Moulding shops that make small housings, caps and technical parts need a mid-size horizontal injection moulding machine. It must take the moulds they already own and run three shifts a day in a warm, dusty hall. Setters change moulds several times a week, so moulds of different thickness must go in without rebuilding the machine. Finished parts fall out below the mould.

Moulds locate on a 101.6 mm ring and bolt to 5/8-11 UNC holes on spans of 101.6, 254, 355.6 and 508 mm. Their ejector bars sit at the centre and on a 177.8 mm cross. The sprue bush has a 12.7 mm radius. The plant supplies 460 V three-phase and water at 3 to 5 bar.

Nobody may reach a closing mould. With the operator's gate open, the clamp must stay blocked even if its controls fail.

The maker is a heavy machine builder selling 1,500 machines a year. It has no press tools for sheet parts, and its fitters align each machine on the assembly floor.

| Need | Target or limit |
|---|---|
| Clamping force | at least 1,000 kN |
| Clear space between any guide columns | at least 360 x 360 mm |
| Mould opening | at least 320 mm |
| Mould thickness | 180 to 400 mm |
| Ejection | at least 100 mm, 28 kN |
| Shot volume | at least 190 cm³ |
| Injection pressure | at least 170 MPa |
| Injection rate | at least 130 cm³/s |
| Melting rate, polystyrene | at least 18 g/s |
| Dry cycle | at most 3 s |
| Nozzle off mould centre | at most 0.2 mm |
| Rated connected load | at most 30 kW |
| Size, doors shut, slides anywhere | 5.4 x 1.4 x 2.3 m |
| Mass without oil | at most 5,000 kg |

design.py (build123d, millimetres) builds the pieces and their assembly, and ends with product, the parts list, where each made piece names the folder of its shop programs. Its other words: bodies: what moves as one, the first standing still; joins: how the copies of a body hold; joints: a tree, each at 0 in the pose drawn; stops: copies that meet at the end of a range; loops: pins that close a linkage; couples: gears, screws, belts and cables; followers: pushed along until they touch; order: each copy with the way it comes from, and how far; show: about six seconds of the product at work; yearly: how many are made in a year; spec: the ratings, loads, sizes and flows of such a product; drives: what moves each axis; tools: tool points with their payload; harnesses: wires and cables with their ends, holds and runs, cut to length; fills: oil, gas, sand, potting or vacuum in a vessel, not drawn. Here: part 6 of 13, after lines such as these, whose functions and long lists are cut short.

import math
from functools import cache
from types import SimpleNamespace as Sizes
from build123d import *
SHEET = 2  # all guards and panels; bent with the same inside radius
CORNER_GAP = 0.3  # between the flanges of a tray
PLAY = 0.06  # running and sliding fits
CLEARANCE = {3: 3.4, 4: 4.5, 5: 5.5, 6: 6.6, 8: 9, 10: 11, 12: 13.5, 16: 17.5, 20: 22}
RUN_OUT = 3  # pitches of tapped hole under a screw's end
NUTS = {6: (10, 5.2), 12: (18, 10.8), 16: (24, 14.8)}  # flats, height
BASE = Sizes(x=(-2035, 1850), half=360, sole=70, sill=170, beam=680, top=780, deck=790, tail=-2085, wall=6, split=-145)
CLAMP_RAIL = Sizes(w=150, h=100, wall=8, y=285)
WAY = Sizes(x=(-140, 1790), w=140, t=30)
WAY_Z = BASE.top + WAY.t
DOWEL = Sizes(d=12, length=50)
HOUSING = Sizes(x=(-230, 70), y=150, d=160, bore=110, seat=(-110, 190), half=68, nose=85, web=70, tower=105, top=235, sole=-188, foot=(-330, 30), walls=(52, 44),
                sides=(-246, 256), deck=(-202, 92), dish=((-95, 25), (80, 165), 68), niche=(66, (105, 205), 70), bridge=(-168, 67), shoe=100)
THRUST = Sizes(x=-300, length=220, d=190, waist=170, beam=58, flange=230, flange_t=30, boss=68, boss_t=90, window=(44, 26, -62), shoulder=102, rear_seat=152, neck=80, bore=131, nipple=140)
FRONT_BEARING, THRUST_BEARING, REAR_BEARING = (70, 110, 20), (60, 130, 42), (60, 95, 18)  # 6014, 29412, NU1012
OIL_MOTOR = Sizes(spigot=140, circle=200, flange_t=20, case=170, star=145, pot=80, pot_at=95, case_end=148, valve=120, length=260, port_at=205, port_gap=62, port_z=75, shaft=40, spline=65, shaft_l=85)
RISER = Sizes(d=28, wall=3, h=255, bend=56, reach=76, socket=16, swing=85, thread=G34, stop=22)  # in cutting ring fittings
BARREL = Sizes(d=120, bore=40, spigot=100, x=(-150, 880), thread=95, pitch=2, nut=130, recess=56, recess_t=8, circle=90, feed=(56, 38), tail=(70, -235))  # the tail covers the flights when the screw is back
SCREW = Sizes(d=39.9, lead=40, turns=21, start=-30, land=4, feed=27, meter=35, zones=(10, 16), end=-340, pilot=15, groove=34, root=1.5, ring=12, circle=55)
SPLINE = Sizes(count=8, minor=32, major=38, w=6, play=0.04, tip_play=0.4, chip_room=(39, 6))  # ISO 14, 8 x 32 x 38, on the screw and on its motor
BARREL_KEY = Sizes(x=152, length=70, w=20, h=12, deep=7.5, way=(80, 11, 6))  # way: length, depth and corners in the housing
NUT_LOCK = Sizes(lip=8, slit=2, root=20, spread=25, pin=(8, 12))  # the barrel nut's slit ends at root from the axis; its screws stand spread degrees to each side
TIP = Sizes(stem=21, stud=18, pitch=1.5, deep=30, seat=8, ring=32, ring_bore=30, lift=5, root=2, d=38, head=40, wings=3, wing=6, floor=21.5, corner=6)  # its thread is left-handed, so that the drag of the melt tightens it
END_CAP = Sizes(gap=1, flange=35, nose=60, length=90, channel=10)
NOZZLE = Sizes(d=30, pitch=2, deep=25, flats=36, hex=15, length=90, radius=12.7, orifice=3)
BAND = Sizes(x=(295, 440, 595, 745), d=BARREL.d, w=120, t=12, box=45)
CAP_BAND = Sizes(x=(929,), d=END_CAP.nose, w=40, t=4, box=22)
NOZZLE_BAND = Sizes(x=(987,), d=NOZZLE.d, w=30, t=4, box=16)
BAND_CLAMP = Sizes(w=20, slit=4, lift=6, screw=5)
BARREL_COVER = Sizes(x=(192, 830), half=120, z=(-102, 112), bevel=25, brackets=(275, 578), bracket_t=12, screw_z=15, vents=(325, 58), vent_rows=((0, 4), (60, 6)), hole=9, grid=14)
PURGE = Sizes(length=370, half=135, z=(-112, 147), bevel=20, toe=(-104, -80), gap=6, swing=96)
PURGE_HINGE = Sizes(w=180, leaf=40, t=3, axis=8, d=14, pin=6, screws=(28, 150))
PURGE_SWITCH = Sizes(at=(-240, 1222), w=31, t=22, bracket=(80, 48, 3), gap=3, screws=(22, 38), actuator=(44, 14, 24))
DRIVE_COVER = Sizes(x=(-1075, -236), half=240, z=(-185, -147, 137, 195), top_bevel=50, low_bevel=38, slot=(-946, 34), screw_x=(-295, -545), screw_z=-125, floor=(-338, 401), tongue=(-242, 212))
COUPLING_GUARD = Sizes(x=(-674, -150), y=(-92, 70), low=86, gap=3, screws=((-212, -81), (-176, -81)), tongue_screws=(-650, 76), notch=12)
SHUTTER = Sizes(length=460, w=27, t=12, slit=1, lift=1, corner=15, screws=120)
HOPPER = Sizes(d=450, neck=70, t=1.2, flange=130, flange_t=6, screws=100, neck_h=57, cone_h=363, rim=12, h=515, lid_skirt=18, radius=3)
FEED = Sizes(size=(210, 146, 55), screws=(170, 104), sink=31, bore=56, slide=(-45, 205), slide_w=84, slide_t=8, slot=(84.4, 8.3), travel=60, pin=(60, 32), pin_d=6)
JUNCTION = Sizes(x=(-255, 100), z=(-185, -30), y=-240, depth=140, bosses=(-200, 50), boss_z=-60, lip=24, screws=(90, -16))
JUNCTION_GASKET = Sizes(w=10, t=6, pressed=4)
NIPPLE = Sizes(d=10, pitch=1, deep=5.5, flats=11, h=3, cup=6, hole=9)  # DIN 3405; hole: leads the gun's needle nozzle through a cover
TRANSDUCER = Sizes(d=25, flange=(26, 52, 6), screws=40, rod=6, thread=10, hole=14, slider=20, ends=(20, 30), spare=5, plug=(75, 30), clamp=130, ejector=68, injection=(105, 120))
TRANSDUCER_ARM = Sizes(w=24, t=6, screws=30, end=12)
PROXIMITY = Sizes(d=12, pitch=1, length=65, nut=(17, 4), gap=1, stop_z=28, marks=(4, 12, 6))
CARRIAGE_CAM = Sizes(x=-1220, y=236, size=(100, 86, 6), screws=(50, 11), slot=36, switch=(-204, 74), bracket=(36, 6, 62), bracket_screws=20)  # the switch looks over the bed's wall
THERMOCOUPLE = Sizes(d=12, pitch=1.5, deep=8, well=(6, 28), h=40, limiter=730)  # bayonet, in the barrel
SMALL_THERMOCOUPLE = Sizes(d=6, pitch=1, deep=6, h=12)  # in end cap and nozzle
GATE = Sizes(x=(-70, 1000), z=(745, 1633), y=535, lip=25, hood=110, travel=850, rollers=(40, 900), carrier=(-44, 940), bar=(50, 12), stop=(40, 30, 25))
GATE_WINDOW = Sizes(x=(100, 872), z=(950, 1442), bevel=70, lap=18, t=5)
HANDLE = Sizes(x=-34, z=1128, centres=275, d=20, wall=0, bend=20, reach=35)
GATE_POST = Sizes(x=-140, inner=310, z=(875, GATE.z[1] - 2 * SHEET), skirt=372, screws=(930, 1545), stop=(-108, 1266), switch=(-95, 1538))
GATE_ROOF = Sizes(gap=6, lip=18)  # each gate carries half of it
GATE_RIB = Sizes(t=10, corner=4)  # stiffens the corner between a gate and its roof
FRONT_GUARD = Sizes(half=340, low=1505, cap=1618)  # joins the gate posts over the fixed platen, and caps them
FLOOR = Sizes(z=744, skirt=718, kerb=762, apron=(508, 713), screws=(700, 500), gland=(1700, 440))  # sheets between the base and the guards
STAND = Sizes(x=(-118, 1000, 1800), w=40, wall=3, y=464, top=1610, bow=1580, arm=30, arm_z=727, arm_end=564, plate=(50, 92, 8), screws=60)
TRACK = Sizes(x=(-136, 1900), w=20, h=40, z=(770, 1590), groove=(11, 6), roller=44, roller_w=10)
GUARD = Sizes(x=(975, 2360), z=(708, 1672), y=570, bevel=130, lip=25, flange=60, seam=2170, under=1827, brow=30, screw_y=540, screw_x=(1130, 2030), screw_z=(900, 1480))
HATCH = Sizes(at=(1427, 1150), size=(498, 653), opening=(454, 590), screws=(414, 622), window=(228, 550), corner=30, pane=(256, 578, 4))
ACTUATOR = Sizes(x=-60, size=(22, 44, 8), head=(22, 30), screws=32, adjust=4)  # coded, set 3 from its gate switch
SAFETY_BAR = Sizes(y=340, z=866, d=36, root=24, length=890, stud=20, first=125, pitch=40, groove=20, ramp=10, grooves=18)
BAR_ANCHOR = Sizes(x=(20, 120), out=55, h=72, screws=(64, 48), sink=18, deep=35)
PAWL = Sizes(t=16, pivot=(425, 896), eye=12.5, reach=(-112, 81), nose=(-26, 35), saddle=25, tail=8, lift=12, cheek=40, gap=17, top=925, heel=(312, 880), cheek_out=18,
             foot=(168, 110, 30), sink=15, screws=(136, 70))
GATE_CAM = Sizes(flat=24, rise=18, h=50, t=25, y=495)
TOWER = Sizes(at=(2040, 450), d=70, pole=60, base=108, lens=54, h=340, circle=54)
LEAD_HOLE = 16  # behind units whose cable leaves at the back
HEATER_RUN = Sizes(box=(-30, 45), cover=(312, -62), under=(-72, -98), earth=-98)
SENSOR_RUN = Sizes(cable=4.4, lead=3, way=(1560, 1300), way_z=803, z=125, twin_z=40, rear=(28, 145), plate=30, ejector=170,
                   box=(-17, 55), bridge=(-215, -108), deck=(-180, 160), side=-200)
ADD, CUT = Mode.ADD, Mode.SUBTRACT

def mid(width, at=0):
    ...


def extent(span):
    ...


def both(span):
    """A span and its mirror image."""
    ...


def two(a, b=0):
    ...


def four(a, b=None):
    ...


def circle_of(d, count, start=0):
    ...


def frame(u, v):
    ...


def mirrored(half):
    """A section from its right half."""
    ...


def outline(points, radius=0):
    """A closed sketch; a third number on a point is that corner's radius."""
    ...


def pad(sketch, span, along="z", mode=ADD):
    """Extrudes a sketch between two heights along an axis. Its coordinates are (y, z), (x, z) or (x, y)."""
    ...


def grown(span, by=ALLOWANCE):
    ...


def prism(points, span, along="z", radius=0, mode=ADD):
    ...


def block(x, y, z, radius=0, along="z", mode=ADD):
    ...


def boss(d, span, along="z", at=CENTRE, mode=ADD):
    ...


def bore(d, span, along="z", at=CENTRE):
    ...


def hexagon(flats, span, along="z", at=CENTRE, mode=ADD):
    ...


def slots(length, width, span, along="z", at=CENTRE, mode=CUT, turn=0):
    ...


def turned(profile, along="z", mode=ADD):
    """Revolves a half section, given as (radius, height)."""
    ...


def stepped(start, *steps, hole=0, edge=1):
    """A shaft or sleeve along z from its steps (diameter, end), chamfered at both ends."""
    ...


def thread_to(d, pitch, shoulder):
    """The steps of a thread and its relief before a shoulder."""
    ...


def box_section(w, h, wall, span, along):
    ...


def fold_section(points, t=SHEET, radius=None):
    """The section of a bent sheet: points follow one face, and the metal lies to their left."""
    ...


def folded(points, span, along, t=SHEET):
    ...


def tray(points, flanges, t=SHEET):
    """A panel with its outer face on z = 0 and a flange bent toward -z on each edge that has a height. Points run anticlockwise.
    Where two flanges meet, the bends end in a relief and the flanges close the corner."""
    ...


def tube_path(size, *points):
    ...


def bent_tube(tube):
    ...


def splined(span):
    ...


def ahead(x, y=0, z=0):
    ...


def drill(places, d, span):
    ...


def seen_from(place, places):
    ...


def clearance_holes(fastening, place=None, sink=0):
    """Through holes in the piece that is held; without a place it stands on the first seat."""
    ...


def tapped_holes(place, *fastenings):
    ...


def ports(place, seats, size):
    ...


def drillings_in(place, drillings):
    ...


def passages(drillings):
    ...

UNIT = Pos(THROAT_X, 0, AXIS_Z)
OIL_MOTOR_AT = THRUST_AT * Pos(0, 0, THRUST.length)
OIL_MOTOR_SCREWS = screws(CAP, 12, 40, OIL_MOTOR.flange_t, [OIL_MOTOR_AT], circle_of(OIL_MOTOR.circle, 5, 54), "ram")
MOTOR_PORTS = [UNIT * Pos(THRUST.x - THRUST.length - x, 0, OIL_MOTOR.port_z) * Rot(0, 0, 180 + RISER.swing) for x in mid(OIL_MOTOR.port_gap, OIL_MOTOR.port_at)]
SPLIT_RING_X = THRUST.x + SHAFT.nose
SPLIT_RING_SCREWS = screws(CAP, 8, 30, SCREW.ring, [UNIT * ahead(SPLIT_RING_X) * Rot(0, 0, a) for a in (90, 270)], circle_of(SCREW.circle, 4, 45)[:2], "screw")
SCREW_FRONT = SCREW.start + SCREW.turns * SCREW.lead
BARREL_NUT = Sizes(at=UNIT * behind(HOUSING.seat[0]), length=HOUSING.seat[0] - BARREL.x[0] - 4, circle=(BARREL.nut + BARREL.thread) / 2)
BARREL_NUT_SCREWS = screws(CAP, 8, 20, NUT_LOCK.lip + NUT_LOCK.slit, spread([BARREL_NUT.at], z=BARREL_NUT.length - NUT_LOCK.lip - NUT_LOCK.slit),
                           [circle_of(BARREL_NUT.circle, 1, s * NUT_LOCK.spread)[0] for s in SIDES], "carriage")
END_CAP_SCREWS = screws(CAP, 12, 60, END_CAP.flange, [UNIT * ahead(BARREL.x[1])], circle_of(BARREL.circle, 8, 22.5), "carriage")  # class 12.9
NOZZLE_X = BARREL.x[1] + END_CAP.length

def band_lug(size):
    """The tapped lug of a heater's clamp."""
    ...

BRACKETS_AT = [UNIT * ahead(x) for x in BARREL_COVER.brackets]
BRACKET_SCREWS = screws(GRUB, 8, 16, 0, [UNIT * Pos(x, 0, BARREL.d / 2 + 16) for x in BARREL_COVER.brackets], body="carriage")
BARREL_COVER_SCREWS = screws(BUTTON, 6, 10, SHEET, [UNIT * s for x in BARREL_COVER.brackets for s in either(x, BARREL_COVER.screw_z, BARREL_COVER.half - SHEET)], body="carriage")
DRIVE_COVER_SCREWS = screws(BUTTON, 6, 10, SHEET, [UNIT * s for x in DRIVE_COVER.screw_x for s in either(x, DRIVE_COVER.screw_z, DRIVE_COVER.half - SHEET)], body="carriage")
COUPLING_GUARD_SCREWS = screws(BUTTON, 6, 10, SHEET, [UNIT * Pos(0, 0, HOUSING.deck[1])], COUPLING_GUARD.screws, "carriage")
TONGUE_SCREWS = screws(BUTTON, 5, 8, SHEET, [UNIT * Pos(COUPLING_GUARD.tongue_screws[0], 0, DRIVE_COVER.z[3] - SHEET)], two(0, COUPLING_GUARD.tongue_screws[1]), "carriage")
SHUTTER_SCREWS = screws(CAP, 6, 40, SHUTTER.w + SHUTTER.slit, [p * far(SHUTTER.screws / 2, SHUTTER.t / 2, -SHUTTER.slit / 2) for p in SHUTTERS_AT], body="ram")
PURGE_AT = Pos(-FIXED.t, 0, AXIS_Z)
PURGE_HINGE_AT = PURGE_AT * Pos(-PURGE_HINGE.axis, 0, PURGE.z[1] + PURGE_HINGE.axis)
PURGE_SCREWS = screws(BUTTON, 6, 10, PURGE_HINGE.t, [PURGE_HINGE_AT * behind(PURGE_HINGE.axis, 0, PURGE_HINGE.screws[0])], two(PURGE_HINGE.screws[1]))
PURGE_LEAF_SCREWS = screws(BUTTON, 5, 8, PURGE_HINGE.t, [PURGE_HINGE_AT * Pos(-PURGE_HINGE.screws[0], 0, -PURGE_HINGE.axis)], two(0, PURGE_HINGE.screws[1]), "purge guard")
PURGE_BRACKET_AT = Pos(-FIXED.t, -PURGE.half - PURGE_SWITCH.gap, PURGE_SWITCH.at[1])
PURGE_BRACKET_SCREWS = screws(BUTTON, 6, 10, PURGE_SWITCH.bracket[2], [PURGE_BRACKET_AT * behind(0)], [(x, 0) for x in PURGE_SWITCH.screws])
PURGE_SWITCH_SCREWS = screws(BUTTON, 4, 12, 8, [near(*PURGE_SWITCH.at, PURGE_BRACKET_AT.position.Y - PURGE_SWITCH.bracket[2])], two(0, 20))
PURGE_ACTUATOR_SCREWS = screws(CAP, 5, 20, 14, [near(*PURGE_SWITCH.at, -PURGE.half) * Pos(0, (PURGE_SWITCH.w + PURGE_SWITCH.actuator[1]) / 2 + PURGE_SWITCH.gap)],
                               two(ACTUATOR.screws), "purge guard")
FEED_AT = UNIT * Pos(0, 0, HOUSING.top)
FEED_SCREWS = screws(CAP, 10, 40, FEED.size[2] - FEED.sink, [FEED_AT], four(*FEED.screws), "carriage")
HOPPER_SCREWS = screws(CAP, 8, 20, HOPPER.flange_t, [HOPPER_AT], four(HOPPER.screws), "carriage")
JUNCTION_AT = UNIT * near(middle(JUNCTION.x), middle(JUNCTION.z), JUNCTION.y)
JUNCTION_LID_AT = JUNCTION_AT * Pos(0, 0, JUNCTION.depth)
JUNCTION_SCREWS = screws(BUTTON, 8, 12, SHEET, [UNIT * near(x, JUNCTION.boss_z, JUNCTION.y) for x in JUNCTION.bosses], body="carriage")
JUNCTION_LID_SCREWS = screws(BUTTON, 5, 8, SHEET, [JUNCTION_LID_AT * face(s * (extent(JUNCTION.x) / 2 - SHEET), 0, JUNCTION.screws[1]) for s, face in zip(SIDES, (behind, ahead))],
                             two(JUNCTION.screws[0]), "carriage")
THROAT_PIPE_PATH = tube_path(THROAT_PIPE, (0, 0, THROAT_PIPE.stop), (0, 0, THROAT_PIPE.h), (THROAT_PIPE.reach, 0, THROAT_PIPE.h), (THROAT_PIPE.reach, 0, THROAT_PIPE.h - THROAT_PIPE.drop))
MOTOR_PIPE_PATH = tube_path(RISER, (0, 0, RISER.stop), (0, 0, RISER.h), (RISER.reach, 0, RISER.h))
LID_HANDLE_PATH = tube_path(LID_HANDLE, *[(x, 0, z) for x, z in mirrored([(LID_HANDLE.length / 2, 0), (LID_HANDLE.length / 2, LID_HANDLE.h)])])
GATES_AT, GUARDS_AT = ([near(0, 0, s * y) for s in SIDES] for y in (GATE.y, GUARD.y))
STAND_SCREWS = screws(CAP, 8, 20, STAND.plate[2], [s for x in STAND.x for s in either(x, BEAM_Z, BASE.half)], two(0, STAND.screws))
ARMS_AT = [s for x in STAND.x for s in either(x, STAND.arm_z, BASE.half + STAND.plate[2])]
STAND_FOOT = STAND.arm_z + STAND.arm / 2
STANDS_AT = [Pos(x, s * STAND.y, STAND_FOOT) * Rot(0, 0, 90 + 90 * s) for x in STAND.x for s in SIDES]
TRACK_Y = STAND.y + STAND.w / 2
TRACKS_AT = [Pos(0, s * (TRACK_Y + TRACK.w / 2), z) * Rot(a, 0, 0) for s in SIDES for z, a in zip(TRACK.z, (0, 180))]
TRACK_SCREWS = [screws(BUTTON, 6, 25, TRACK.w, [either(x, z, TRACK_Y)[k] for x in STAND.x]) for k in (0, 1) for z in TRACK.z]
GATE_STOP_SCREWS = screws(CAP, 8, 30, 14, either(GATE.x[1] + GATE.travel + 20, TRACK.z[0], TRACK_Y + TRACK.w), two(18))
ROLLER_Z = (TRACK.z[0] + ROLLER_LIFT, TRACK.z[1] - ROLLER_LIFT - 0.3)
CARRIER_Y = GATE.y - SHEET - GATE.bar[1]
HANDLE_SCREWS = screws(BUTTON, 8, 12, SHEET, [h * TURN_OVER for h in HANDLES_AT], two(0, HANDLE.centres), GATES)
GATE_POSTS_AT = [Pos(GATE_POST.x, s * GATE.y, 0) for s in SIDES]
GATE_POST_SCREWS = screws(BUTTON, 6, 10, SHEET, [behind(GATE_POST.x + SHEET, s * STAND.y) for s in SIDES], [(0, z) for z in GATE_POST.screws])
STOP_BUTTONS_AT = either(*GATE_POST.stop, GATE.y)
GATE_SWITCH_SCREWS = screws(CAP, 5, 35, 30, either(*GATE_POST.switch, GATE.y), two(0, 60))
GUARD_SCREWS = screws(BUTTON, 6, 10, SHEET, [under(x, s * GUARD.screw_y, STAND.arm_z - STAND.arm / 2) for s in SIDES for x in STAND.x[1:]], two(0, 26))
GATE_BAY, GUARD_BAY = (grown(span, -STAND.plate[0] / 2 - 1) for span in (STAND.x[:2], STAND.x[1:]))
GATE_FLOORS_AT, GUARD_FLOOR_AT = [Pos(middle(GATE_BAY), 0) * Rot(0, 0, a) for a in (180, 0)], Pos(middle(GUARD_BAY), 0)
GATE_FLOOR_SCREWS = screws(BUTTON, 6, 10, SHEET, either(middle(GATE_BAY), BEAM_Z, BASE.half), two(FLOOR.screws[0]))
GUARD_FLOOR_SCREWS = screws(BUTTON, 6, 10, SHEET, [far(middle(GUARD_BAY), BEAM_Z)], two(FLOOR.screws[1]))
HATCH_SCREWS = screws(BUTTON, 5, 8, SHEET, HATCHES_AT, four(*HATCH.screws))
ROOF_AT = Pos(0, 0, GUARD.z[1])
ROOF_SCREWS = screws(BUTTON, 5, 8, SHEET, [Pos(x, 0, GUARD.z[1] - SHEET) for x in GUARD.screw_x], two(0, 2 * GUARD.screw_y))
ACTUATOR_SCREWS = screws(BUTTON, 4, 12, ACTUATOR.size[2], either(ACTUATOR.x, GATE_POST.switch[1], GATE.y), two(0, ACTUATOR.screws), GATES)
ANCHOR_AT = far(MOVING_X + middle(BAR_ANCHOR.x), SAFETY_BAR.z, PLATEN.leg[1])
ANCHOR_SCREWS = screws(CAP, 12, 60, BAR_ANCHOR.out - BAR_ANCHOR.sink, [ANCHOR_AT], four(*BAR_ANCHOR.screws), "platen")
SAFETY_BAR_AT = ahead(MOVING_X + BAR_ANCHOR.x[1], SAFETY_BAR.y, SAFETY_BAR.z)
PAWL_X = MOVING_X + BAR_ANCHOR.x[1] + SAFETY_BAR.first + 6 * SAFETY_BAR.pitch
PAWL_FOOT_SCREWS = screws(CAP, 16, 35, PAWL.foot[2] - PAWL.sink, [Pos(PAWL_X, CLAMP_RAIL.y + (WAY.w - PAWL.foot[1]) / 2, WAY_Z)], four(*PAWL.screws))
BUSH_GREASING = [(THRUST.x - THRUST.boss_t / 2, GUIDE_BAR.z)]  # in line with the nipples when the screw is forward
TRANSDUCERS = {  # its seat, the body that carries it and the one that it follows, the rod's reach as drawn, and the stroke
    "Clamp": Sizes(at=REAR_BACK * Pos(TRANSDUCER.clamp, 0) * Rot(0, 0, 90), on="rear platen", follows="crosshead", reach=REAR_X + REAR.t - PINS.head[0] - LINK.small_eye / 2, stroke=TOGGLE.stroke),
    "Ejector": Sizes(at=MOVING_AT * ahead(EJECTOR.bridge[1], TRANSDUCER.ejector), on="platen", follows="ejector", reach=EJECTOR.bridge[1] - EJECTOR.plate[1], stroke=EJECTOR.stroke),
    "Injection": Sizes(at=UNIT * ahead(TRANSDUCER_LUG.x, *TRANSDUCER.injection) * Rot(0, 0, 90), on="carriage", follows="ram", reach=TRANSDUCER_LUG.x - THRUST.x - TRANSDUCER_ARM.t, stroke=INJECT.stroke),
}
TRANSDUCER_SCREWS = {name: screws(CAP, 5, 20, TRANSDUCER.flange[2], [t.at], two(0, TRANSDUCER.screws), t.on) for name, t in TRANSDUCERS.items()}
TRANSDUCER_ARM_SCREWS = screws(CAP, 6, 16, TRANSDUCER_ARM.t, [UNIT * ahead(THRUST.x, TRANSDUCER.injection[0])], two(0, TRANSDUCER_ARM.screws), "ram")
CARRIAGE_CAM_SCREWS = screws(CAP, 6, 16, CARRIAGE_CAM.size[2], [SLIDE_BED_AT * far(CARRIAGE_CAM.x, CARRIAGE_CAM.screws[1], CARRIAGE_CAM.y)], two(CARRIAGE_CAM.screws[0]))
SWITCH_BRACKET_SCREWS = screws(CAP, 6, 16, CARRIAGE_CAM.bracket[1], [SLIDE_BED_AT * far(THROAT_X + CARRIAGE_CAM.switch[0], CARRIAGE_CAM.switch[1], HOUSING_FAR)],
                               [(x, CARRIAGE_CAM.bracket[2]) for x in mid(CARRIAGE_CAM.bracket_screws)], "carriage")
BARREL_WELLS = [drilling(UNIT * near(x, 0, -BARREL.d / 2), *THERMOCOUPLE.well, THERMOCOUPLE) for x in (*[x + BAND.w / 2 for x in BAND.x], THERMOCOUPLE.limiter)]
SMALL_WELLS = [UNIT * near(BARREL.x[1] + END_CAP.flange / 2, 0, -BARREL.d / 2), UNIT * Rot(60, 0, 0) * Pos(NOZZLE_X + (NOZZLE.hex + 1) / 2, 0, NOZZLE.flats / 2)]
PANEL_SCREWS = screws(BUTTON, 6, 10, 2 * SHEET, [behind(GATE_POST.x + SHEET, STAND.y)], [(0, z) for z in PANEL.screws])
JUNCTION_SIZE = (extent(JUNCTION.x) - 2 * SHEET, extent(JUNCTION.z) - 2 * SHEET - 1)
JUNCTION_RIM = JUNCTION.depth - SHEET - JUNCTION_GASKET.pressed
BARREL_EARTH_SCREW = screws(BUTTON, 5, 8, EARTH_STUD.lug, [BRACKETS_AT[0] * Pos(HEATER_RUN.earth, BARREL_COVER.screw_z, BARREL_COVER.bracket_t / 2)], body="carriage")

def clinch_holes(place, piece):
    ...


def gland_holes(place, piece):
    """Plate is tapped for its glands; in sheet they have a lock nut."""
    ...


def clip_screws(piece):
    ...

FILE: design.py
def make_screw_motor():
    with BuildPart() as motor:
        m = OIL_MOTOR
        stepped(-10, (m.spigot - PLAY, 0), (THRUST.flange, m.flange_t), (m.case, m.case_end), (m.valve, m.length), edge=2)
        with Locations(*[Rot(0, 0, 90 + 72 * k) * ahead(0, 0, m.pot_at) for k in range(5)]):
            Cylinder(m.pot / 2, m.star - 22, align=(Align.CENTER, Align.CENTER, Align.MIN))
            with Locations((0, 0, m.star - 11)):
                Cone(m.pot / 2 + 5, m.pot / 2 - 4, 22)
        block(mid(60), (0, m.port_z), mid(104, m.port_at), 8, "y")
        bore(m.shaft + PLAY, (-10, 60))
        bore(m.shaft + 21, (39.9, 60))
        ports(OIL_MOTOR_AT, MOTOR_PORTS, RISER.thread)
        clearance_holes(OIL_MOTOR_SCREWS)
    return motor.part


def make_screw_motor_shaft():
    with BuildPart() as shaft:
        m = OIL_MOTOR
        stepped(-m.shaft_l, (m.shaft - 0.02, 40), (m.shaft + 20, 60))
        splined((-m.shaft_l, m.spline - m.shaft_l))
    return shaft.part


def make_motor_pipe():
    with BuildPart() as pipe:
        bent_tube(MOTOR_PIPE_PATH)
    return pipe.part


# ---------------------------------------------------------------- injection unit: barrel and screw
def make_barrel():
    with BuildPart() as barrel:
        stepped(BARREL.tail[1], (BARREL.tail[0], BARREL.x[0]), (BARREL.thread, HOUSING.seat[0] + 4), (BARREL.spigot - PLAY, HOUSING.seat[1]), (BARREL.d, BARREL.x[1]), hole=BARREL.bore, edge=2)
        bore(BARREL.recess, (BARREL.x[1] - BARREL.recess_t, BARREL.x[1]))
        slots(*BARREL.feed, (0, BARREL.d), "y", turn=90)  # feed opening
        slots(BARREL_KEY.length, BARREL_KEY.w, (-BARREL.d, BARREL_KEY.deep - BARREL.spigot / 2), "y", [(0, BARREL_KEY.x)], turn=90)
        passages(drillings_in(UNIT * ahead(0), BARREL_WELLS))
        tapped_holes(UNIT * ahead(0), END_CAP_SCREWS)
    return barrel.part


def make_barrel_nut():  # its face bears the injection force; two screws draw the slit lip onto the thread and lock it
    with BuildPart() as nut:
        length, lock = BARREL_NUT.length, NUT_LOCK
        stepped(0, (BARREL.nut, length), hole=BARREL.thread, edge=2)
        block((lock.root, BARREL.nut), mid(BARREL.nut), (length - lock.lip - lock.slit, length - lock.lip), mode=CUT)
        bore(lock.pin[0], (length - lock.pin[1], length), at=circle_of(BARREL_NUT.circle, 4)[1:])  # for a pin spanner
        clearance_holes(BARREL_NUT_SCREWS, BARREL_NUT.at)
        tapped_holes(BARREL_NUT.at, BARREL_NUT_SCREWS)
    return nut.part


def make_barrel_key():  # takes the screw's torque into the housing
    with BuildPart() as key:
        slots(BARREL_KEY.length, BARREL_KEY.w, (-BARREL_KEY.h, 0), mode=ADD)
    return key.part


def screw_blank():
    with BuildPart() as blank:
        stepped(SCREW.end, (SPLINE.major - SPLINE.tip_play, SPLIT_RING_X - SCREW.pilot), (SCREW.d, SCREW_FRONT), edge=0.5)
    return blank.part


SCREW_GROOVE = (SPLIT_RING_X, SPLIT_RING_X + SCREW.ring + 0.2)


def make_plasticising_screw():  # feed, compression and metering zones of 10, 6 and 5 turns
    s = SCREW
    with BuildPart() as channel:
        with BuildLine():
            path = Helix(s.lead, s.lead, s.d / 2)
        with BuildSketch(Plane.XZ):
            add(outline(frame((s.feed / 2, s.d / 2 + 1), (0, s.lead - s.land))))
        sweep(path=path, is_frenet=True)
    with BuildPart() as screw:
        add(screw_blank())
        for k in range(s.turns + 1):
            with Locations(Pos(0, 0, s.start + (k - 0.5) * s.lead) * Rot(0, 0, 30)):
                add(channel.part, mode=CUT)
        squeeze = [s.start + turns * s.lead for turns in s.zones]
        turned([(0, squeeze[0]), (s.feed / 2 - 0.2, squeeze[0]), (s.meter / 2, squeeze[1]), (s.meter / 2, SCREW_FRONT), (0, SCREW_FRONT)])
        bore(TIP.stud, (SCREW_FRONT - TIP.deep - 4, SCREW_FRONT))
        turned([(*corner, s.root) for corner in frame((s.groove / 2, s.d), SCREW_GROOVE)], mode=CUT)
        splined((s.end, SPLIT_RING_X - s.pilot))
    return screw.part


def make_split_ring():  # one of two halves; they pull the screw back
    with BuildPart() as half:
        boss(FRONT_BEARING[0], (0, SCREW.ring))
        bore(SCREW.groove + 2 * SCREW.root + 0.2, (0, SCREW.ring))
        block(mid(80), (-40, 0.5), (0, SCREW.ring), mode=CUT)
        clearance_holes(SPLIT_RING_SCREWS)
    return half.part


def make_ring_seat():
    with BuildPart() as ring:
        stepped(0, (SCREW.meter, TIP.seat), hole=TIP.stud + 0.1, edge=0.5)
    return ring.part


def make_check_ring():
    with BuildPart() as ring:
        stepped(0, (BARREL.bore - PLAY, TIP.ring), hole=TIP.ring_bore, edge=0.5)
    return ring.part


def make_screw_tip():  # the check ring stops on its wings, and the melt passes between them
    with BuildSketch() as flutes:
        Circle(TIP.d)
        Circle(TIP.floor / 2, mode=CUT)
        with PolarLocations(TIP.d, TIP.wings):
            Rectangle(2 * TIP.d, TIP.wing, mode=CUT)
        fillet(flutes.vertices().sort_by_distance((0, 0, 0))[:2 * TIP.wings], TIP.corner)
    with BuildPart() as tip:
        head = TIP.seat + TIP.ring + TIP.lift
        turned([(0, -TIP.deep), (TIP.stud / 2, -TIP.deep), (TIP.stud / 2, TIP.seat), (TIP.stem / 2, TIP.seat), (TIP.stem / 2, head, TIP.root),
                (TIP.d / 2, head), (TIP.d / 2, head + 8), (1.5, head + TIP.head), (0, head + TIP.head)])
        pad(flutes.sketch, (head - TIP.root, head + TIP.head), mode=CUT)
    return tip.part


def make_barrel_end_cap():  # the flange stands clear, so that all the screws' preload bears on the spigot's face
    with BuildPart() as cap:
        stepped(-BARREL.recess_t, (BARREL.recess - PLAY, END_CAP.gap), (BARREL.d, END_CAP.flange), (END_CAP.nose, END_CAP.length), hole=END_CAP.channel)
        turned([(0, -BARREL.recess_t), (BARREL.bore / 2, -BARREL.recess_t), (END_CAP.channel / 2, 20), (0, 20)], mode=CUT)
        bore(NOZZLE.d, (END_CAP.length - NOZZLE.deep, END_CAP.length))
        ports(END_CAP_SCREWS.seats[0], SMALL_WELLS[:1], SMALL_THERMOCOUPLE)
        clearance_holes(END_CAP_SCREWS)
    return cap.part


def make_nozzle():  # seats in a sprue bush with radius 12.7
    with BuildPart() as nozzle:
        n = NOZZLE
        stepped(-n.deep, (n.d - 1.5 * n.pitch, RUN_OUT * n.pitch - n.deep), *thread_to(n.d, n.pitch, 1), (n.d, n.length - 25))
        with BuildSketch(Plane.XZ):
            with Locations((0, n.length - 2 * n.radius)):
                SlotOverall(4 * n.radius, 2 * n.radius, rotation=90)
            split(bisect_by=Plane.YZ)
        revolve()
        hexagon(n.flats, (1, n.hex))
        turned([(0, -n.deep), (END_CAP.channel / 2, -n.deep), (END_CAP.channel / 2, n.length - 14), (n.orifice / 2, n.length - n.radius), (n.orifice / 2, n.length), (0, n.length)], mode=CUT)
        ports(UNIT * ahead(NOZZLE_X), SMALL_WELLS[1:], SMALL_THERMOCOUPLE)
    return nozzle.part


def band_heater(size):
    with BuildPart() as band:
        r = size.d / 2 + size.t
        boss(2 * r, (0, size.w))
        block(mid(size.box), (-r - 0.6 * size.box, 0), mid(size.box, size.w / 2))  # terminal box
        block(mid(BAND_CLAMP.w), (0, r + 2 * BAND_CLAMP.lift), (4, size.w - 4))
        block(mid(BAND_CLAMP.slit), (0, 2 * r), (0, size.w), mode=CUT)
        bore(size.d, (0, size.w))
        drill([band_lug(size)], BAND_CLAMP.screw, (-BAND_CLAMP.w, 0))
        drill([band_lug(size)], CLEARANCE[BAND_CLAMP.screw], (0, BAND_CLAMP.w))
    return band.part


def make_barrel_heater():
    with BuildPart() as band:
        add(band_heater(BAND))
        bore(2 * THERMOCOUPLE.d, (-BAND.d, 0), "x", [(0, BAND.w / 2)])
    return band.part


def make_end_cap_heater():
    return band_heater(CAP_BAND)


def make_nozzle_heater():
    return band_heater(NOZZLE_BAND)


def make_cover_bracket():
    with BuildPart() as bracket:
        t = mid(BARREL_COVER.bracket_t)
        boss(BARREL.d + 32, t)
        block(mid(2 * (BARREL_COVER.half - SHEET)), mid(24, BARREL_COVER.screw_z), t)
        bore(BARREL.d + 0.3, t)
        tapped_holes(BRACKETS_AT[0], BARREL_COVER_SCREWS, BRACKET_SCREWS)
        bore(BARREL_EARTH_SCREW.d, t, at=[(HEATER_RUN.earth, BARREL_COVER.screw_z)])
    return bracket.part


def hood_section(half, z, bevel):
    return mirrored([(half, z[0]), (half, z[1] - bevel), (half - bevel, z[1])])


def make_barrel_cover():
    with BuildPart() as cover:
        c = BARREL_COVER
        folded(hood_section(c.half, c.z, c.bevel), c.x, "x")
        with BuildSketch(Plane.XZ):
            with Locations(*[(c.vents[0] + k * c.vents[1], z) for z, count in c.vent_rows for k in range(count)]):
                with GridLocations(c.grid, c.grid, 3, 3):
                    Rectangle(c.hole, c.hole)
        extrude(amount=c.half, both=True, mode=CUT)
        clearance_holes(BARREL_COVER_SCREWS, UNIT)
        gland_holes(UNIT, "Barrel cover")
    return cover.part


def make_purge_guard():  # swings up from the nozzle; shut, its toes rest on the platen
    with BuildPart() as guard:
        p = PURGE
        folded(hood_section(p.half, p.z, p.bevel), (-p.length, -p.gap), "x")
        for y in both((p.half - SHEET, p.half)):
            block((-p.gap, 0), y, p.toe)
        clinch_holes(PURGE_AT, "Purge guard")
    return guard.part


def make_purge_hinge():  # the leaf on the platen, with the pin
    with BuildPart() as leaf:
        h, plate = PURGE_HINGE, (PURGE_HINGE.axis - PURGE_HINGE.t, PURGE_HINGE.axis)
        block(plate, mid(h.w), (h.axis, h.leaf))
        for y in both((h.w / 4, h.w / 2)):
            block(plate, y, (0, h.axis))
            boss(h.d, y, "y")
        boss(h.pin, mid(h.w), "y")
        clearance_holes(PURGE_SCREWS, PURGE_HINGE_AT)
    return leaf.part


def make_purge_hinge_leaf():
    with BuildPart() as leaf:
        h, plate, knuckle = PURGE_HINGE, (-PURGE_HINGE.axis, PURGE_HINGE.t - PURGE_HINGE.axis), mid(PURGE_HINGE.w / 2 - 0.2)
        block((-h.leaf, -h.axis), mid(h.w), plate)
        block((-h.axis, 0), knuckle, plate)
        boss(h.d, knuckle, "y")
        bore(h.pin + PLAY, knuckle, "y")
        clearance_holes(PURGE_LEAF_SCREWS, PURGE_HINGE_AT)
    return leaf.part


def make_purge_switch_bracket():
    with BuildPart() as bracket:
        reach, foot, t = PURGE_SWITCH.bracket
        folded([(0, -foot), (0, 0), (-reach, 0)], mid(PURGE_SWITCH.w), "z", t)
        clearance_holes(PURGE_BRACKET_SCREWS, PURGE_BRACKET_AT)
        tapped_holes(PURGE_BRACKET_AT, PURGE_SWITCH_SCREWS)
    return bracket.part


def make_purge_actuator():
    with BuildPart() as actuator:
        prism(four(*PURGE_SWITCH.actuator[:2]), (0, PURGE_SWITCH.actuator[2]), radius=3)
        clearance_holes(PURGE_ACTUATOR_SCREWS, sink=PURGE_SWITCH.t)
    return actuator.part


def make_purge_switch():
    with BuildPart() as switch:
        block((-28, 22), mid(PURGE_SWITCH.w), (0, PURGE_SWITCH.t), 3)
        boss(16, (-42, -28), "x", [(0, 11)])
        clearance_holes(PURGE_SWITCH_SCREWS, sink=PURGE_SWITCH.t)
    return switch.part


def drive_cover_section():
    c = DRIVE_COVER
    return mirrored([(c.half - c.low_bevel, c.z[0]), (c.half, c.z[1]), (c.half, c.z[2]), (c.half - c.top_bevel, c.z[3])])


def make_drive_cover():  # slides off to the rear, past the motor's pipes
    with BuildPart() as cover:
        c, (start, wide) = DRIVE_COVER, DRIVE_COVER.slot
        folded(drive_cover_section(), (c.x[0] + SHEET, c.x[1]), "x")
        block((start, c.x[1] + wide), mid(wide), (c.z[2], c.z[3]), RISER.d / 2, mode=CUT)  # the pipes travel here
        block((c.floor[0], c.x[1]), mid(2 * c.half), (c.z[0] - SHEET, c.z[1] + 6), mode=CUT)
        bore(NIPPLE.hole, mid(2 * c.half), "y", BUSH_GREASING)
        clearance_holes(DRIVE_COVER_SCREWS, UNIT)
        clearance_holes(TONGUE_SCREWS, UNIT)
    return cover.part


def make_drive_cover_end():  # folded under to close the cover from below
    with BuildPart() as end:
        c, (rear, _), low = DRIVE_COVER, DRIVE_COVER.x, DRIVE_COVER.z[0]
        prism(drive_cover_section(), (rear, rear + SHEET), "x", 2 * SHEET)
        block((rear, rear + SHEET), mid(2 * c.half), (low, low + 2 * SHEET), mode=CUT)
        folded([(rear, c.z[1]), (rear, low), (c.floor[0], low)], mid(c.floor[1]), "y")
        block((c.floor[0], c.tongue[0]), mid(c.tongue[1]), (low, low + SHEET))  # between the housing's feet
    return end.part


def make_coupling_guard():  # lid over the screw's coupling, front wall of the drive cover, and tongue under its slot
    with BuildPart() as guard:
        g, c, deck = COUPLING_GUARD, DRIVE_COVER, HOUSING.deck[1]
        wall, top, half = (c.x[1] - SHEET, c.x[1]), c.z[3] - 2 * SHEET, c.half - g.gap
        prism(mirrored([(half, g.low), (half, c.z[2] - g.gap), (half - c.top_bevel + g.gap, top - SHEET)]), wall, "x")
        block(wall, grown(g.y, g.gap), (g.low, deck + 2 * SHEET), mode=CUT)
        for y, z in (TRANSDUCER.injection, (SENSOR_RUN.bridge[1], deck + SENSOR_RUN.cable)):
            slots(2 * (z - g.low) + g.notch, g.notch, wall, "x", [(y, g.low)], turn=90)
        folded([(g.x[0], top), (wall[0], top), (wall[0], deck), (g.x[1], deck)], g.y, "y")
        bore(NIPPLE.hole, (top, top + SHEET), at=[(THRUST.x - THRUST.nipple, 0)])
        clearance_holes(COUPLING_GUARD_SCREWS, UNIT)
        clinch_holes(UNIT, "Coupling guard")
    return guard.part


def make_slot_shutter():  # one of two halves that clamp on the motor's pipes and keep the slot covered over the whole stroke
    with BuildPart() as half:
        s = SHUTTER
        prism(mirrored([(s.length / 2, s.slit / 2), (s.length / 2, s.slit / 2 + s.w, s.corner)]), (0, s.t))
        bore(RISER.d, (0, s.t), at=two(OIL_MOTOR.port_gap))
        for d, x in zip((SHUTTER_SCREWS.d, CLEARANCE[SHUTTER_SCREWS.d]), mid(s.screws)):
            bore(d, (0, s.slit + s.w), "y", [(x, s.t / 2)])
    return half.part


# ---------------------------------------------------------------- injection unit: hopper and fittings
def make_hopper_base():
    with BuildPart() as base:
        prism(four(*FEED.size[:2]), (0, FEED.size[2]), radius=12)
        block(mid(FEED.size[0]), mid(FEED.slot[0]), (0, FEED.slot[1]), mode=CUT)
        bore(FEED.bore, (0, FEED.size[2]))
        clearance_holes(FEED_SCREWS, sink=FEED.sink)
        tapped_holes(FEED_AT, HOPPER_SCREWS)
    return base.part


def make_hopper_slide():
    with BuildPart() as slide:
        t = (0, FEED.slide_t)
        block(FEED.slide, mid(FEED.slide_w), t, 10)
        bore(FEED.bore, t)
        slots(FEED.travel + FEED.pin_d, FEED.pin_d + 0.4, t, at=[(FEED.pin[0] + FEED.travel / 2, FEED.pin[1])])
        slots(56, 20, t, at=[(FEED.slide[1] - 20, 0)], turn=90)  # finger hole
    return slide.part


def make_slide_pin():
    with BuildPart() as pin:
        stepped(0, (FEED.pin_d, 20), edge=0.5)
    return pin.part


def make_hopper_flange():
    with BuildPart() as flange:
        prism(four(HOPPER.flange), (0, HOPPER.flange_t), radius=12)
        bore(HOPPER.neck, (0, HOPPER.flange_t))
        clearance_holes(HOPPER_SCREWS)
    return flange.part


def cone_section():
    h = HOPPER
    return fold_section([(FEED.bore / 2, 0), (h.neck / 2, 0), (h.neck / 2, h.neck_h), (h.d / 2, h.cone_h), (h.d / 2, h.cone_h + h.rim)], h.t, h.radius)


def make_hopper_cone():
    with BuildPart() as cone:
        turned(cone_section())
    return cone.part


def make_hopper_drum():
    with BuildPart() as drum:
        height = (0, HOPPER.h - HOPPER.cone_h - HOPPER.rim)
        boss(HOPPER.d, height)
        bore(HOPPER.d - 2 * HOPPER.t, height)
    return drum.part


def make_hopper_lid():
    with BuildPart() as lid:
        r = HOPPER.d / 2 + HOPPER.radius + HOPPER.t
        turned(fold_section([(r, -HOPPER.lid_skirt), (r, HOPPER.t), (0, HOPPER.t)], HOPPER.t, HOPPER.radius))
    return lid.part


def make_lid_handle():
    with BuildPart() as handle:
        bent_tube(LID_HANDLE_PATH)
    return handle.part


def make_throat_pipe():
    with BuildPart() as pipe:
        bent_tube(THROAT_PIPE_PATH)
    return pipe.part


def make_junction_box():  # top and ends are one sheet, seam welded to the back so that no drip gets in
    with BuildPart() as box:
        x, y = (side / 2 for side in JUNCTION_SIZE)
        folded(mirrored([(x, -y), (x, y)]), (0, JUNCTION_RIM), "z")
        clinch_holes(JUNCTION_AT, "Junction box")
        gland_holes(JUNCTION_AT, "Junction box")
    return box.part

def make_junction_back():  # with the box's floor
    with BuildPart() as back:
        x, y = (side / 2 - SHEET for side in JUNCTION_SIZE)
        folded([(-y - SHEET, JUNCTION_RIM), (-y - SHEET, 0), (0, 0)], mid(2 * x), "x")
        prism(mirrored([(x, 0), (x, y, SHEET)]), (0, SHEET))
        clearance_holes(JUNCTION_SCREWS, JUNCTION_AT)
        clinch_holes(JUNCTION_AT, "Junction back")
    return back.part


def make_junction_gasket():
    with BuildPart() as gasket:
        g, size = JUNCTION_GASKET, [extent(span) - 2 * SHEET for span in (JUNCTION.x, JUNCTION.z)]
        prism(four(*size), (-g.t, 0))
        fillet(gasket.edges().group_by(Axis.Z)[-1], SHEET)
        prism(four(*[side - 2 * g.w for side in size]), (-g.t, 0), mode=CUT)
    return gasket.part


def make_junction_lid():
    with BuildPart() as lid:
        tray(four(extent(JUNCTION.x), extent(JUNCTION.z)), [JUNCTION.lip] * 4)
        clearance_holes(JUNCTION_LID_SCREWS, JUNCTION_LID_AT)
    return lid.part


# ---------------------------------------------------------------- sensors
def transducer_track(name):
    """Where the slider may stand, along the case."""
    return TRANSDUCER.ends[0], TRANSDUCER.ends[0] + TRANSDUCERS[name].stroke + TRANSDUCER.slider + 2 * TRANSDUCER.spare


def make_transducer(name):
    with BuildPart() as case:
        t, track = TRANSDUCER, transducer_track(name)
        prism(four(*t.flange[:2]), (0, t.flange[2]), radius=5)
        stepped(0, (t.d, track[1] + t.ends[1]))
        hexagon(14, (0, t.plug[1]), "x", [(0, t.plug[0])])  # cable gland
        bore(t.rod + PLAY, (0, track[0]))
        bore(t.d - 6, track)
        clearance_holes(TRANSDUCER_SCREWS[name])
    return case.part


def make_transducer_rod(name):
    with BuildPart() as rod:
        t, shoulder, slider = TRANSDUCER, -TRANSDUCERS[name].reach, transducer_track(name)[1] - TRANSDUCER.spare - TRANSDUCER.slider
        stepped(shoulder - t.thread, (t.rod, slider), (t.d - 6 - PLAY, slider + t.slider))
        hexagon(NUTS[t.rod][0], (shoulder, shoulder + NUTS[t.rod][1]))  # lock nut
    return rod.part


def make_transducer_arm():
    with BuildPart() as arm:
        a, height = TRANSDUCER_ARM, TRANSDUCER.injection[1]
        block(mid(a.w), (-a.screws / 2 - a.end, height + a.end), (0, a.t), 4)
        bore(TRANSDUCER.rod, (0, a.t), at=[(0, height)])
        clearance_holes(TRANSDUCER_ARM_SCREWS)
    return arm.part


def make_proximity_switch():  # sensor M12
    with BuildPart() as switch:
        stepped(0, (PROXIMITY.d, PROXIMITY.length - 8), (PROXIMITY.d - 2, PROXIMITY.length), edge=0.5)
    return switch.part


def make_thin_nut():
    with BuildPart() as nut:
        hexagon(PROXIMITY.nut[0], (0, PROXIMITY.nut[1]))
        bore(PROXIMITY.d, (0, PROXIMITY.nut[1]))
    return nut.part


def make_switch_bracket():
    with BuildPart() as bracket:
        w, t, height = CARRIAGE_CAM.bracket
        block(mid(w), (-PROXIMITY.d, height + PROXIMITY.d), (0, t), 4)
        bore(PROXIMITY.d, (0, t))
        clearance_holes(SWITCH_BRACKET_SCREWS)
    return bracket.part


def make_carriage_cam():  # set so that the switch answers as the nozzle meets the mould
    with BuildPart() as cam:
        c = CARRIAGE_CAM
        block(mid(c.size[0]), (-c.screws[1], c.size[1] - c.screws[1]), (0, c.size[2]), 4)
        slots(c.slot, CLEARANCE[CARRIAGE_CAM_SCREWS.d], (0, c.size[2]), at=CARRIAGE_CAM_SCREWS.holes)
    return cam.part


def make_thermocouple():
    with BuildPart() as probe:
        t = THERMOCOUPLE
        stepped(-t.well[1], (t.well[0] - 0.1, -t.deep), (t.d, t.h - 22), (t.d + 3, t.h - 8), (t.d - 2, t.h))  # a spring in the bayonet cap presses the tip home
        hexagon(t.d + 2, (0, 6))
    return probe.part


def make_small_thermocouple():
    with BuildPart() as probe:
        t = SMALL_THERMOCOUPLE
        stepped(-t.deep, (t.d, t.h), edge=0.5)
        hexagon(t.d + 2, (0, 4))
    return probe.part


# ---------------------------------------------------------------- guards
def far_twin(piece, plane=Plane.XY):
    with BuildPart() as twin:
        add(piece)
        mirror(about=plane, mode=Mode.REPLACE)
    return twin.part


def make_stand_plate():
    with BuildPart() as plate:
        prism(four(*STAND.plate[:2]), (0, STAND.plate[2]), radius=5)
        clearance_holes(STAND_SCREWS)
    return plate.part


def make_gate_arm():
    with BuildPart() as arm:
        box_section(STAND.w, STAND.arm, STAND.wall, (0, TRACK_Y - BASE.half - STAND.plate[2]), "z")
        tapped_holes(ARMS_AT[1], *clip_screws("Gate arm"))
    return arm.part


def make_guard_arm():
    with BuildPart() as arm:
        box_section(STAND.w, STAND.arm, STAND.wall, (0, STAND.arm_end - BASE.half - STAND.plate[2]), "z")
        tapped_holes(ARMS_AT[3], GUARD_SCREWS, *clip_screws("Guard arm"))
    return arm.part


def make_guard_stand():  # drilled for any of its six places
    with BuildPart() as post:
        box_section(STAND.w, STAND.w, STAND.wall, (0, STAND.top - STAND_FOOT), "z")
        for place in STANDS_AT[:2]:
            tapped_holes(place, *TRACK_SCREWS, GATE_POST_SCREWS, PANEL_SCREWS, *clip_screws("Guard stand"))
    return post.part


def make_guard_bow():
    with BuildPart() as bow:
        box_section(STAND.w, STAND.w, STAND.wall, mid(2 * STAND.y - STAND.w), "y")
    return bow.part


def track_section():
    w, h, (groove, deep) = TRACK.w / 2, TRACK.h / 2, TRACK.groove
    return mirrored([(w, -h), (w, h), (groove / 2, h), (groove / 2, h - deep)])


def make_gate_track():
    with BuildPart() as track:
        prism(track_section(), TRACK.x, "x")
        clearance_holes(TRACK_SCREWS[0], TRACKS_AT[0])
        drill(seen_from(TRACKS_AT[0], GATE_STOP_SCREWS.places), GATE_STOP_SCREWS.d, (-GATE_STOP_SCREWS.grip - TRACK.w, 0))
    return track.part


def make_gate_stop():
    with BuildPart() as stop:
        prism(four(*GATE.stop[:2]), (0, GATE.stop[2]))
        clearance_holes(GATE_STOP_SCREWS, sink=GATE.stop[2] - GATE_STOP_SCREWS.grip)
    return stop.part


def gate_window(lap):
    (x0, x1), (z0, z1), b = GATE_WINDOW.x, GATE_WINDOW.z, GATE_WINDOW.bevel
    x0, x1, z0, z1 = x0 - lap, x1 + lap, z0 - lap, z1 + lap
    return [(x0, z0), (x1 - b, z0), (x1, z0 + b), (x1, z1 - b), (x1 - b, z1), (x0, z1)]


@cache
def make_near_gate():
    with BuildPart() as gate:
        tray(frame(GATE.x, GATE.z), [GATE.lip, GATE.lip, GATE.hood, GATE.lip])
        prism(gate_window(0), (-SHEET, 0), radius=6, mode=CUT)
        clearance_holes(HANDLE_SCREWS, GATES_AT[0])
        tapped_holes(GATES_AT[0], ACTUATOR_SCREWS)
    return gate.part


def make_far_gate():
    return far_twin(make_near_gate())


def make_gate_roof():
    with BuildPart() as roof:
        tray(frame(mid(extent(GATE.x)), (GATE_ROOF.gap / 2, GATE.y - GATE.lip - CORNER_GAP)), [GATE_ROOF.lip, GATE_ROOF.lip, 0, GATE_ROOF.lip])
    return roof.part


def make_gate_rib():
    with BuildPart() as rib:
        reach, drop = GATE.y - GATE_ROOF.gap - 2 * SHEET, GATE.z[1] - 2 * SHEET - ROLLER_Z[0] + GATE.bar[0] / 2
        leg, arm = GATE.lip - SHEET, GATE_ROOF.lip - SHEET
        prism([(0, 0), (0, -drop), (leg, -drop), (leg, -arm, GATE_RIB.corner), (reach, -arm), (reach, 0)], mid(GATE_RIB.t))
    return rib.part


def make_front_guard():
    with BuildPart() as guard:
        folded([(GATE.x[0] - GATE_POST.x - SHEET, GATE.z[1]), (-SHEET, GATE.z[1]), (-SHEET, FRONT_GUARD.low)], mid(2 * GATE.y), "y")
        for y in both((FRONT_GUARD.half, GATE.y)):
            block((-SHEET, 0), y, (FRONT_GUARD.low, FRONT_GUARD.cap), mode=CUT)
    return guard.part


def floor_sheet(bay, edge, lip):
    folded([(edge, lip), (edge, FLOOR.z), (BASE.half, FLOOR.z), (BASE.half, FLOOR.skirt)], mid(extent(bay)), "x")


def make_gate_floor():
    with BuildPart() as floor:
        floor_sheet(GATE_BAY, TRACK_Y - SHEET, FLOOR.kerb)
        clearance_holes(GATE_FLOOR_SCREWS, GATE_FLOORS_AT[1])
    return floor.part


def make_guard_floor():  # on the rear side the valve cover does this
    with BuildPart() as floor:
        floor_sheet(GUARD_BAY, *FLOOR.apron)
        clearance_holes(GUARD_FLOOR_SCREWS, GUARD_FLOOR_AT)
        gland_holes(GUARD_FLOOR_AT, "Guard floor")
    return floor.part


def make_gate_pane():
    with BuildPart() as pane:
        prism(gate_window(GATE_WINDOW.lap), mid(GATE_WINDOW.t), radius=10)
    return pane.part


def make_roller_carrier():
    with BuildPart() as bar:
        block(GATE.carrier, mid(GATE.bar[1]), mid(GATE.bar[0]))
        bore(10, mid(GATE.bar[1]), "y", [(x, 0) for x in GATE.rollers])
    return bar.part


def make_gate_roller():
    with BuildPart() as roller:
        wheel = mid(TRACK.roller_w, CARRIER_Y - TRACK_Y - TRACK.w / 2)
        stepped(1 - GATE.bar[1], (10, 0), (18, wheel[0]), (TRACK.roller, wheel[1]))
        hexagon(6, (wheel[1] - 5, wheel[1]), mode=CUT)
    return roller.part


def make_gate_handle():
    with BuildPart() as handle:
        half = HANDLE.centres / 2
        bent_tube(tube_path(HANDLE, (0, -half, 0), (0, -half, HANDLE.reach), (0, half, HANDLE.reach), (0, half, 0)))
        bore(HANDLE_SCREWS.d, (0, 13), at=HANDLE_SCREWS.holes)
    return handle.part


@cache
def make_near_gate_post():
    with BuildPart() as post:
        width = GATE.x[0] - GATE_POST.x
        folded([(0, GATE.y - GATE_POST.inner), (0, 0), (width, 0), (width, GATE.lip)], GATE_POST.z, "z")
        block((0, SHEET), (GATE.lip, GATE.y - GATE_POST.skirt), (GATE.z[0], GATE_POST.z[0]))  # down to the floor sheet
        drill(seen_from(GATE_POSTS_AT[0], STOP_BUTTONS_AT), 22.3, (-SHEET, 0))  # 22 hole
        clearance_holes(GATE_POST_SCREWS, GATE_POSTS_AT[0])
        clinch_holes(GATE_POSTS_AT[0], "Near gate post")
    return post.part


def make_far_gate_post():
    with BuildPart() as post:
        add(far_twin(make_near_gate_post(), Plane.XZ))
        clearance_holes(PANEL_SCREWS, GATE_POSTS_AT[1])
    return post.part


def make_stop_button():
    with BuildPart() as body:
        stepped(-13, (22, 0), (60, 1.5), (29.5, 11), edge=0.5)
        bore(18.2, (5, 11))
    return body.part


def make_stop_button_head():
    with BuildPart() as head:
        turned([(0, 5), (9, 5), (9, 20), (20, 20, 1.5), (20, 39, 9), (0, 39)])
    return head.part


def make_stop_button_contacts():  # with the fixing ring
    with BuildPart() as contacts:
        boss(29, (-14, -SHEET))
        block(mid(29.5), mid(38), (-47, -14), 2)
        bore(22, (-13.5, -SHEET))
    return contacts.part


def make_gate_switch():  # coded switch
    with BuildPart() as switch:
        prism(four(42, 96), (0, 30), radius=5)
        hexagon(24, (-62, -48), "y", [(0, 15)])
        boss(22, (-90, -62), "y", [(0, 15)])
        clearance_holes(GATE_SWITCH_SCREWS)
    return switch.part


def make_gate_actuator():  # its head stands as high as the switch
    with BuildPart() as actuator:
        a, hole = ACTUATOR, CLEARANCE[ACTUATOR_SCREWS.d]
        prism(four(*a.size[:2]), (0, a.size[2]), radius=3)
        prism(four(a.size[0], a.head[0]), (0, a.head[1]), radius=3)
        slots(hole + a.adjust, hole, (0, a.size[2]), at=ACTUATOR_SCREWS.holes)
    return actuator.part


def make_safety_bar():
    with BuildPart() as bar:
        b = SAFETY_BAR
        stepped(5 - BAR_ANCHOR.deep, (b.stud, 0), (b.d, b.length), edge=2)
        for start, wall in (mid(b.groove, b.first + k * b.pitch) for k in range(b.grooves)):  # the square wall stops the clamp closing; the ramp lifts the pawl as it opens
            turned([(b.d / 2, start - b.ramp), (b.d / 2, wall), (b.root / 2, wall), (b.root / 2, start)], mode=CUT)
    return bar.part


def make_bar_anchor():
    with BuildPart() as anchor:
        prism(four(extent(BAR_ANCHOR.x), BAR_ANCHOR.h), (0, BAR_ANCHOR.out))
        drill(seen_from(ANCHOR_AT, [SAFETY_BAR_AT]), SAFETY_BAR.stud, (-BAR_ANCHOR.deep, 0))
        clearance_holes(ANCHOR_SCREWS, sink=BAR_ANCHOR.sink)
    return anchor.part


def make_pawl_foot():
    with BuildPart() as foot:
        prism(four(*PAWL.foot[:2]), (0, PAWL.foot[2]))
        clearance_holes(PAWL_FOOT_SCREWS, sink=PAWL.sink)
    return foot.part


BAR_IN_PAWL = (SAFETY_BAR.y - PAWL.pivot[0], SAFETY_BAR.z - PAWL.pivot[1])


def make_pawl_cheek():  # its heel passes under the moving platen's boss
    with BuildPart() as cheek:
        (y, z), t, out = PAWL.pivot, mid(PAWL.cheek), PAWL.cheek_out
        edge, sole, top = CLAMP_RAIL.y + WAY.w / 2 - y, WAY_Z + PAWL.foot[2] - z, PAWL.top - z
        back, neck, heel = edge - PAWL.foot[1], PAWL.heel[0] - y, PAWL.heel[1] - z
        prism([(back, sole), (edge + 40, sole), (out, -20, 10), (out, top, 15), (neck, top, 15), (neck, heel, 5), (back, heel, 10)], t)
        bore(SAFETY_BAR.d + 1, t, at=[BAR_IN_PAWL])
        bore(DOWEL.d, t)
    return cheek.part


def make_pawl():
    with BuildPart() as pawl:
        (nose, tail), (low, high), t = PAWL.reach, PAWL.nose, mid(PAWL.t)
        prism([(nose, low, 3), (20, low, 10), (45, -PAWL.tail), (tail, -PAWL.tail), (tail, PAWL.tail), (45, PAWL.tail), (0, high, 10), (nose, high, 10)], t)
        bore(PAWL.saddle, t, at=[(BAR_IN_PAWL[0], BAR_IN_PAWL[1] + (SAFETY_BAR.root - PAWL.saddle) / 2)])  # straddles the groove's root
        bore(PAWL.eye, t)
    return pawl.part


def make_gate_cam():
    with BuildPart() as cam:
        c, root = GATE_CAM, GATE.x[1] - PAWL_X
        prism([(-c.flat / 2, 0), (c.flat / 2, 0), (c.flat / 2, c.h / 2), (root, c.h), (root, c.rise)], (0, c.t))
    return cam.part


def guard_outline(inset):
    x0, x1, z0, z1, b = GUARD.x[0], GUARD.x[1] - inset, GUARD.z[0] + inset, GUARD.z[1] - inset, GUARD.bevel
    return [(x0, z0), (x1 - b, z0), (x1, z0 + b), (x1, z1 - b), (x1 - b, z1), (x0, z1)]


@cache
def make_near_guard():
    with BuildPart() as guard:
        tray(guard_outline(SHEET), [GUARD.flange, GUARD.lip, GUARD.flange, GUARD.lip, GUARD.flange, GUARD.lip])
        block(mid(HATCH.opening[0], HATCH.at[0]), mid(HATCH.opening[1], HATCH.at[1]), (-SHEET, 0), 10, mode=CUT)
        clearance_holes(GUARD_SCREWS, GUARDS_AT[0])
        clinch_holes(GUARDS_AT[0], "Near guard")
    return guard.part


def make_far_guard():
    return far_twin(make_near_guard())


def make_guard_hatch():
    with BuildPart() as hatch:
        prism(four(*HATCH.size), (0, SHEET), radius=5)
        prism(four(*HATCH.window), (0, SHEET), radius=HATCH.corner, mode=CUT)
        clearance_holes(HATCH_SCREWS)
    return hatch.part


def make_hatch_pane():
    with BuildPart() as pane:
        prism(four(*HATCH.pane[:2]), (-HATCH.pane[2], 0), radius=HATCH.corner)
    return pane.part


def make_guard_roof():
    with BuildPart() as roof:
        folded([(GUARD.seam, 0), (GUARD.x[0] - SHEET - 1, 0), (GUARD.x[0] - SHEET - 1, -GUARD.brow)], mid(2 * (GUARD.y - SHEET)), "y")
        bore(LEAD_HOLE, (-SHEET, 0), at=[TOWER.at])
        clearance_holes(ROOF_SCREWS, ROOF_AT)
        clinch_holes(ROOF_AT, "Guard roof")
    return roof.part
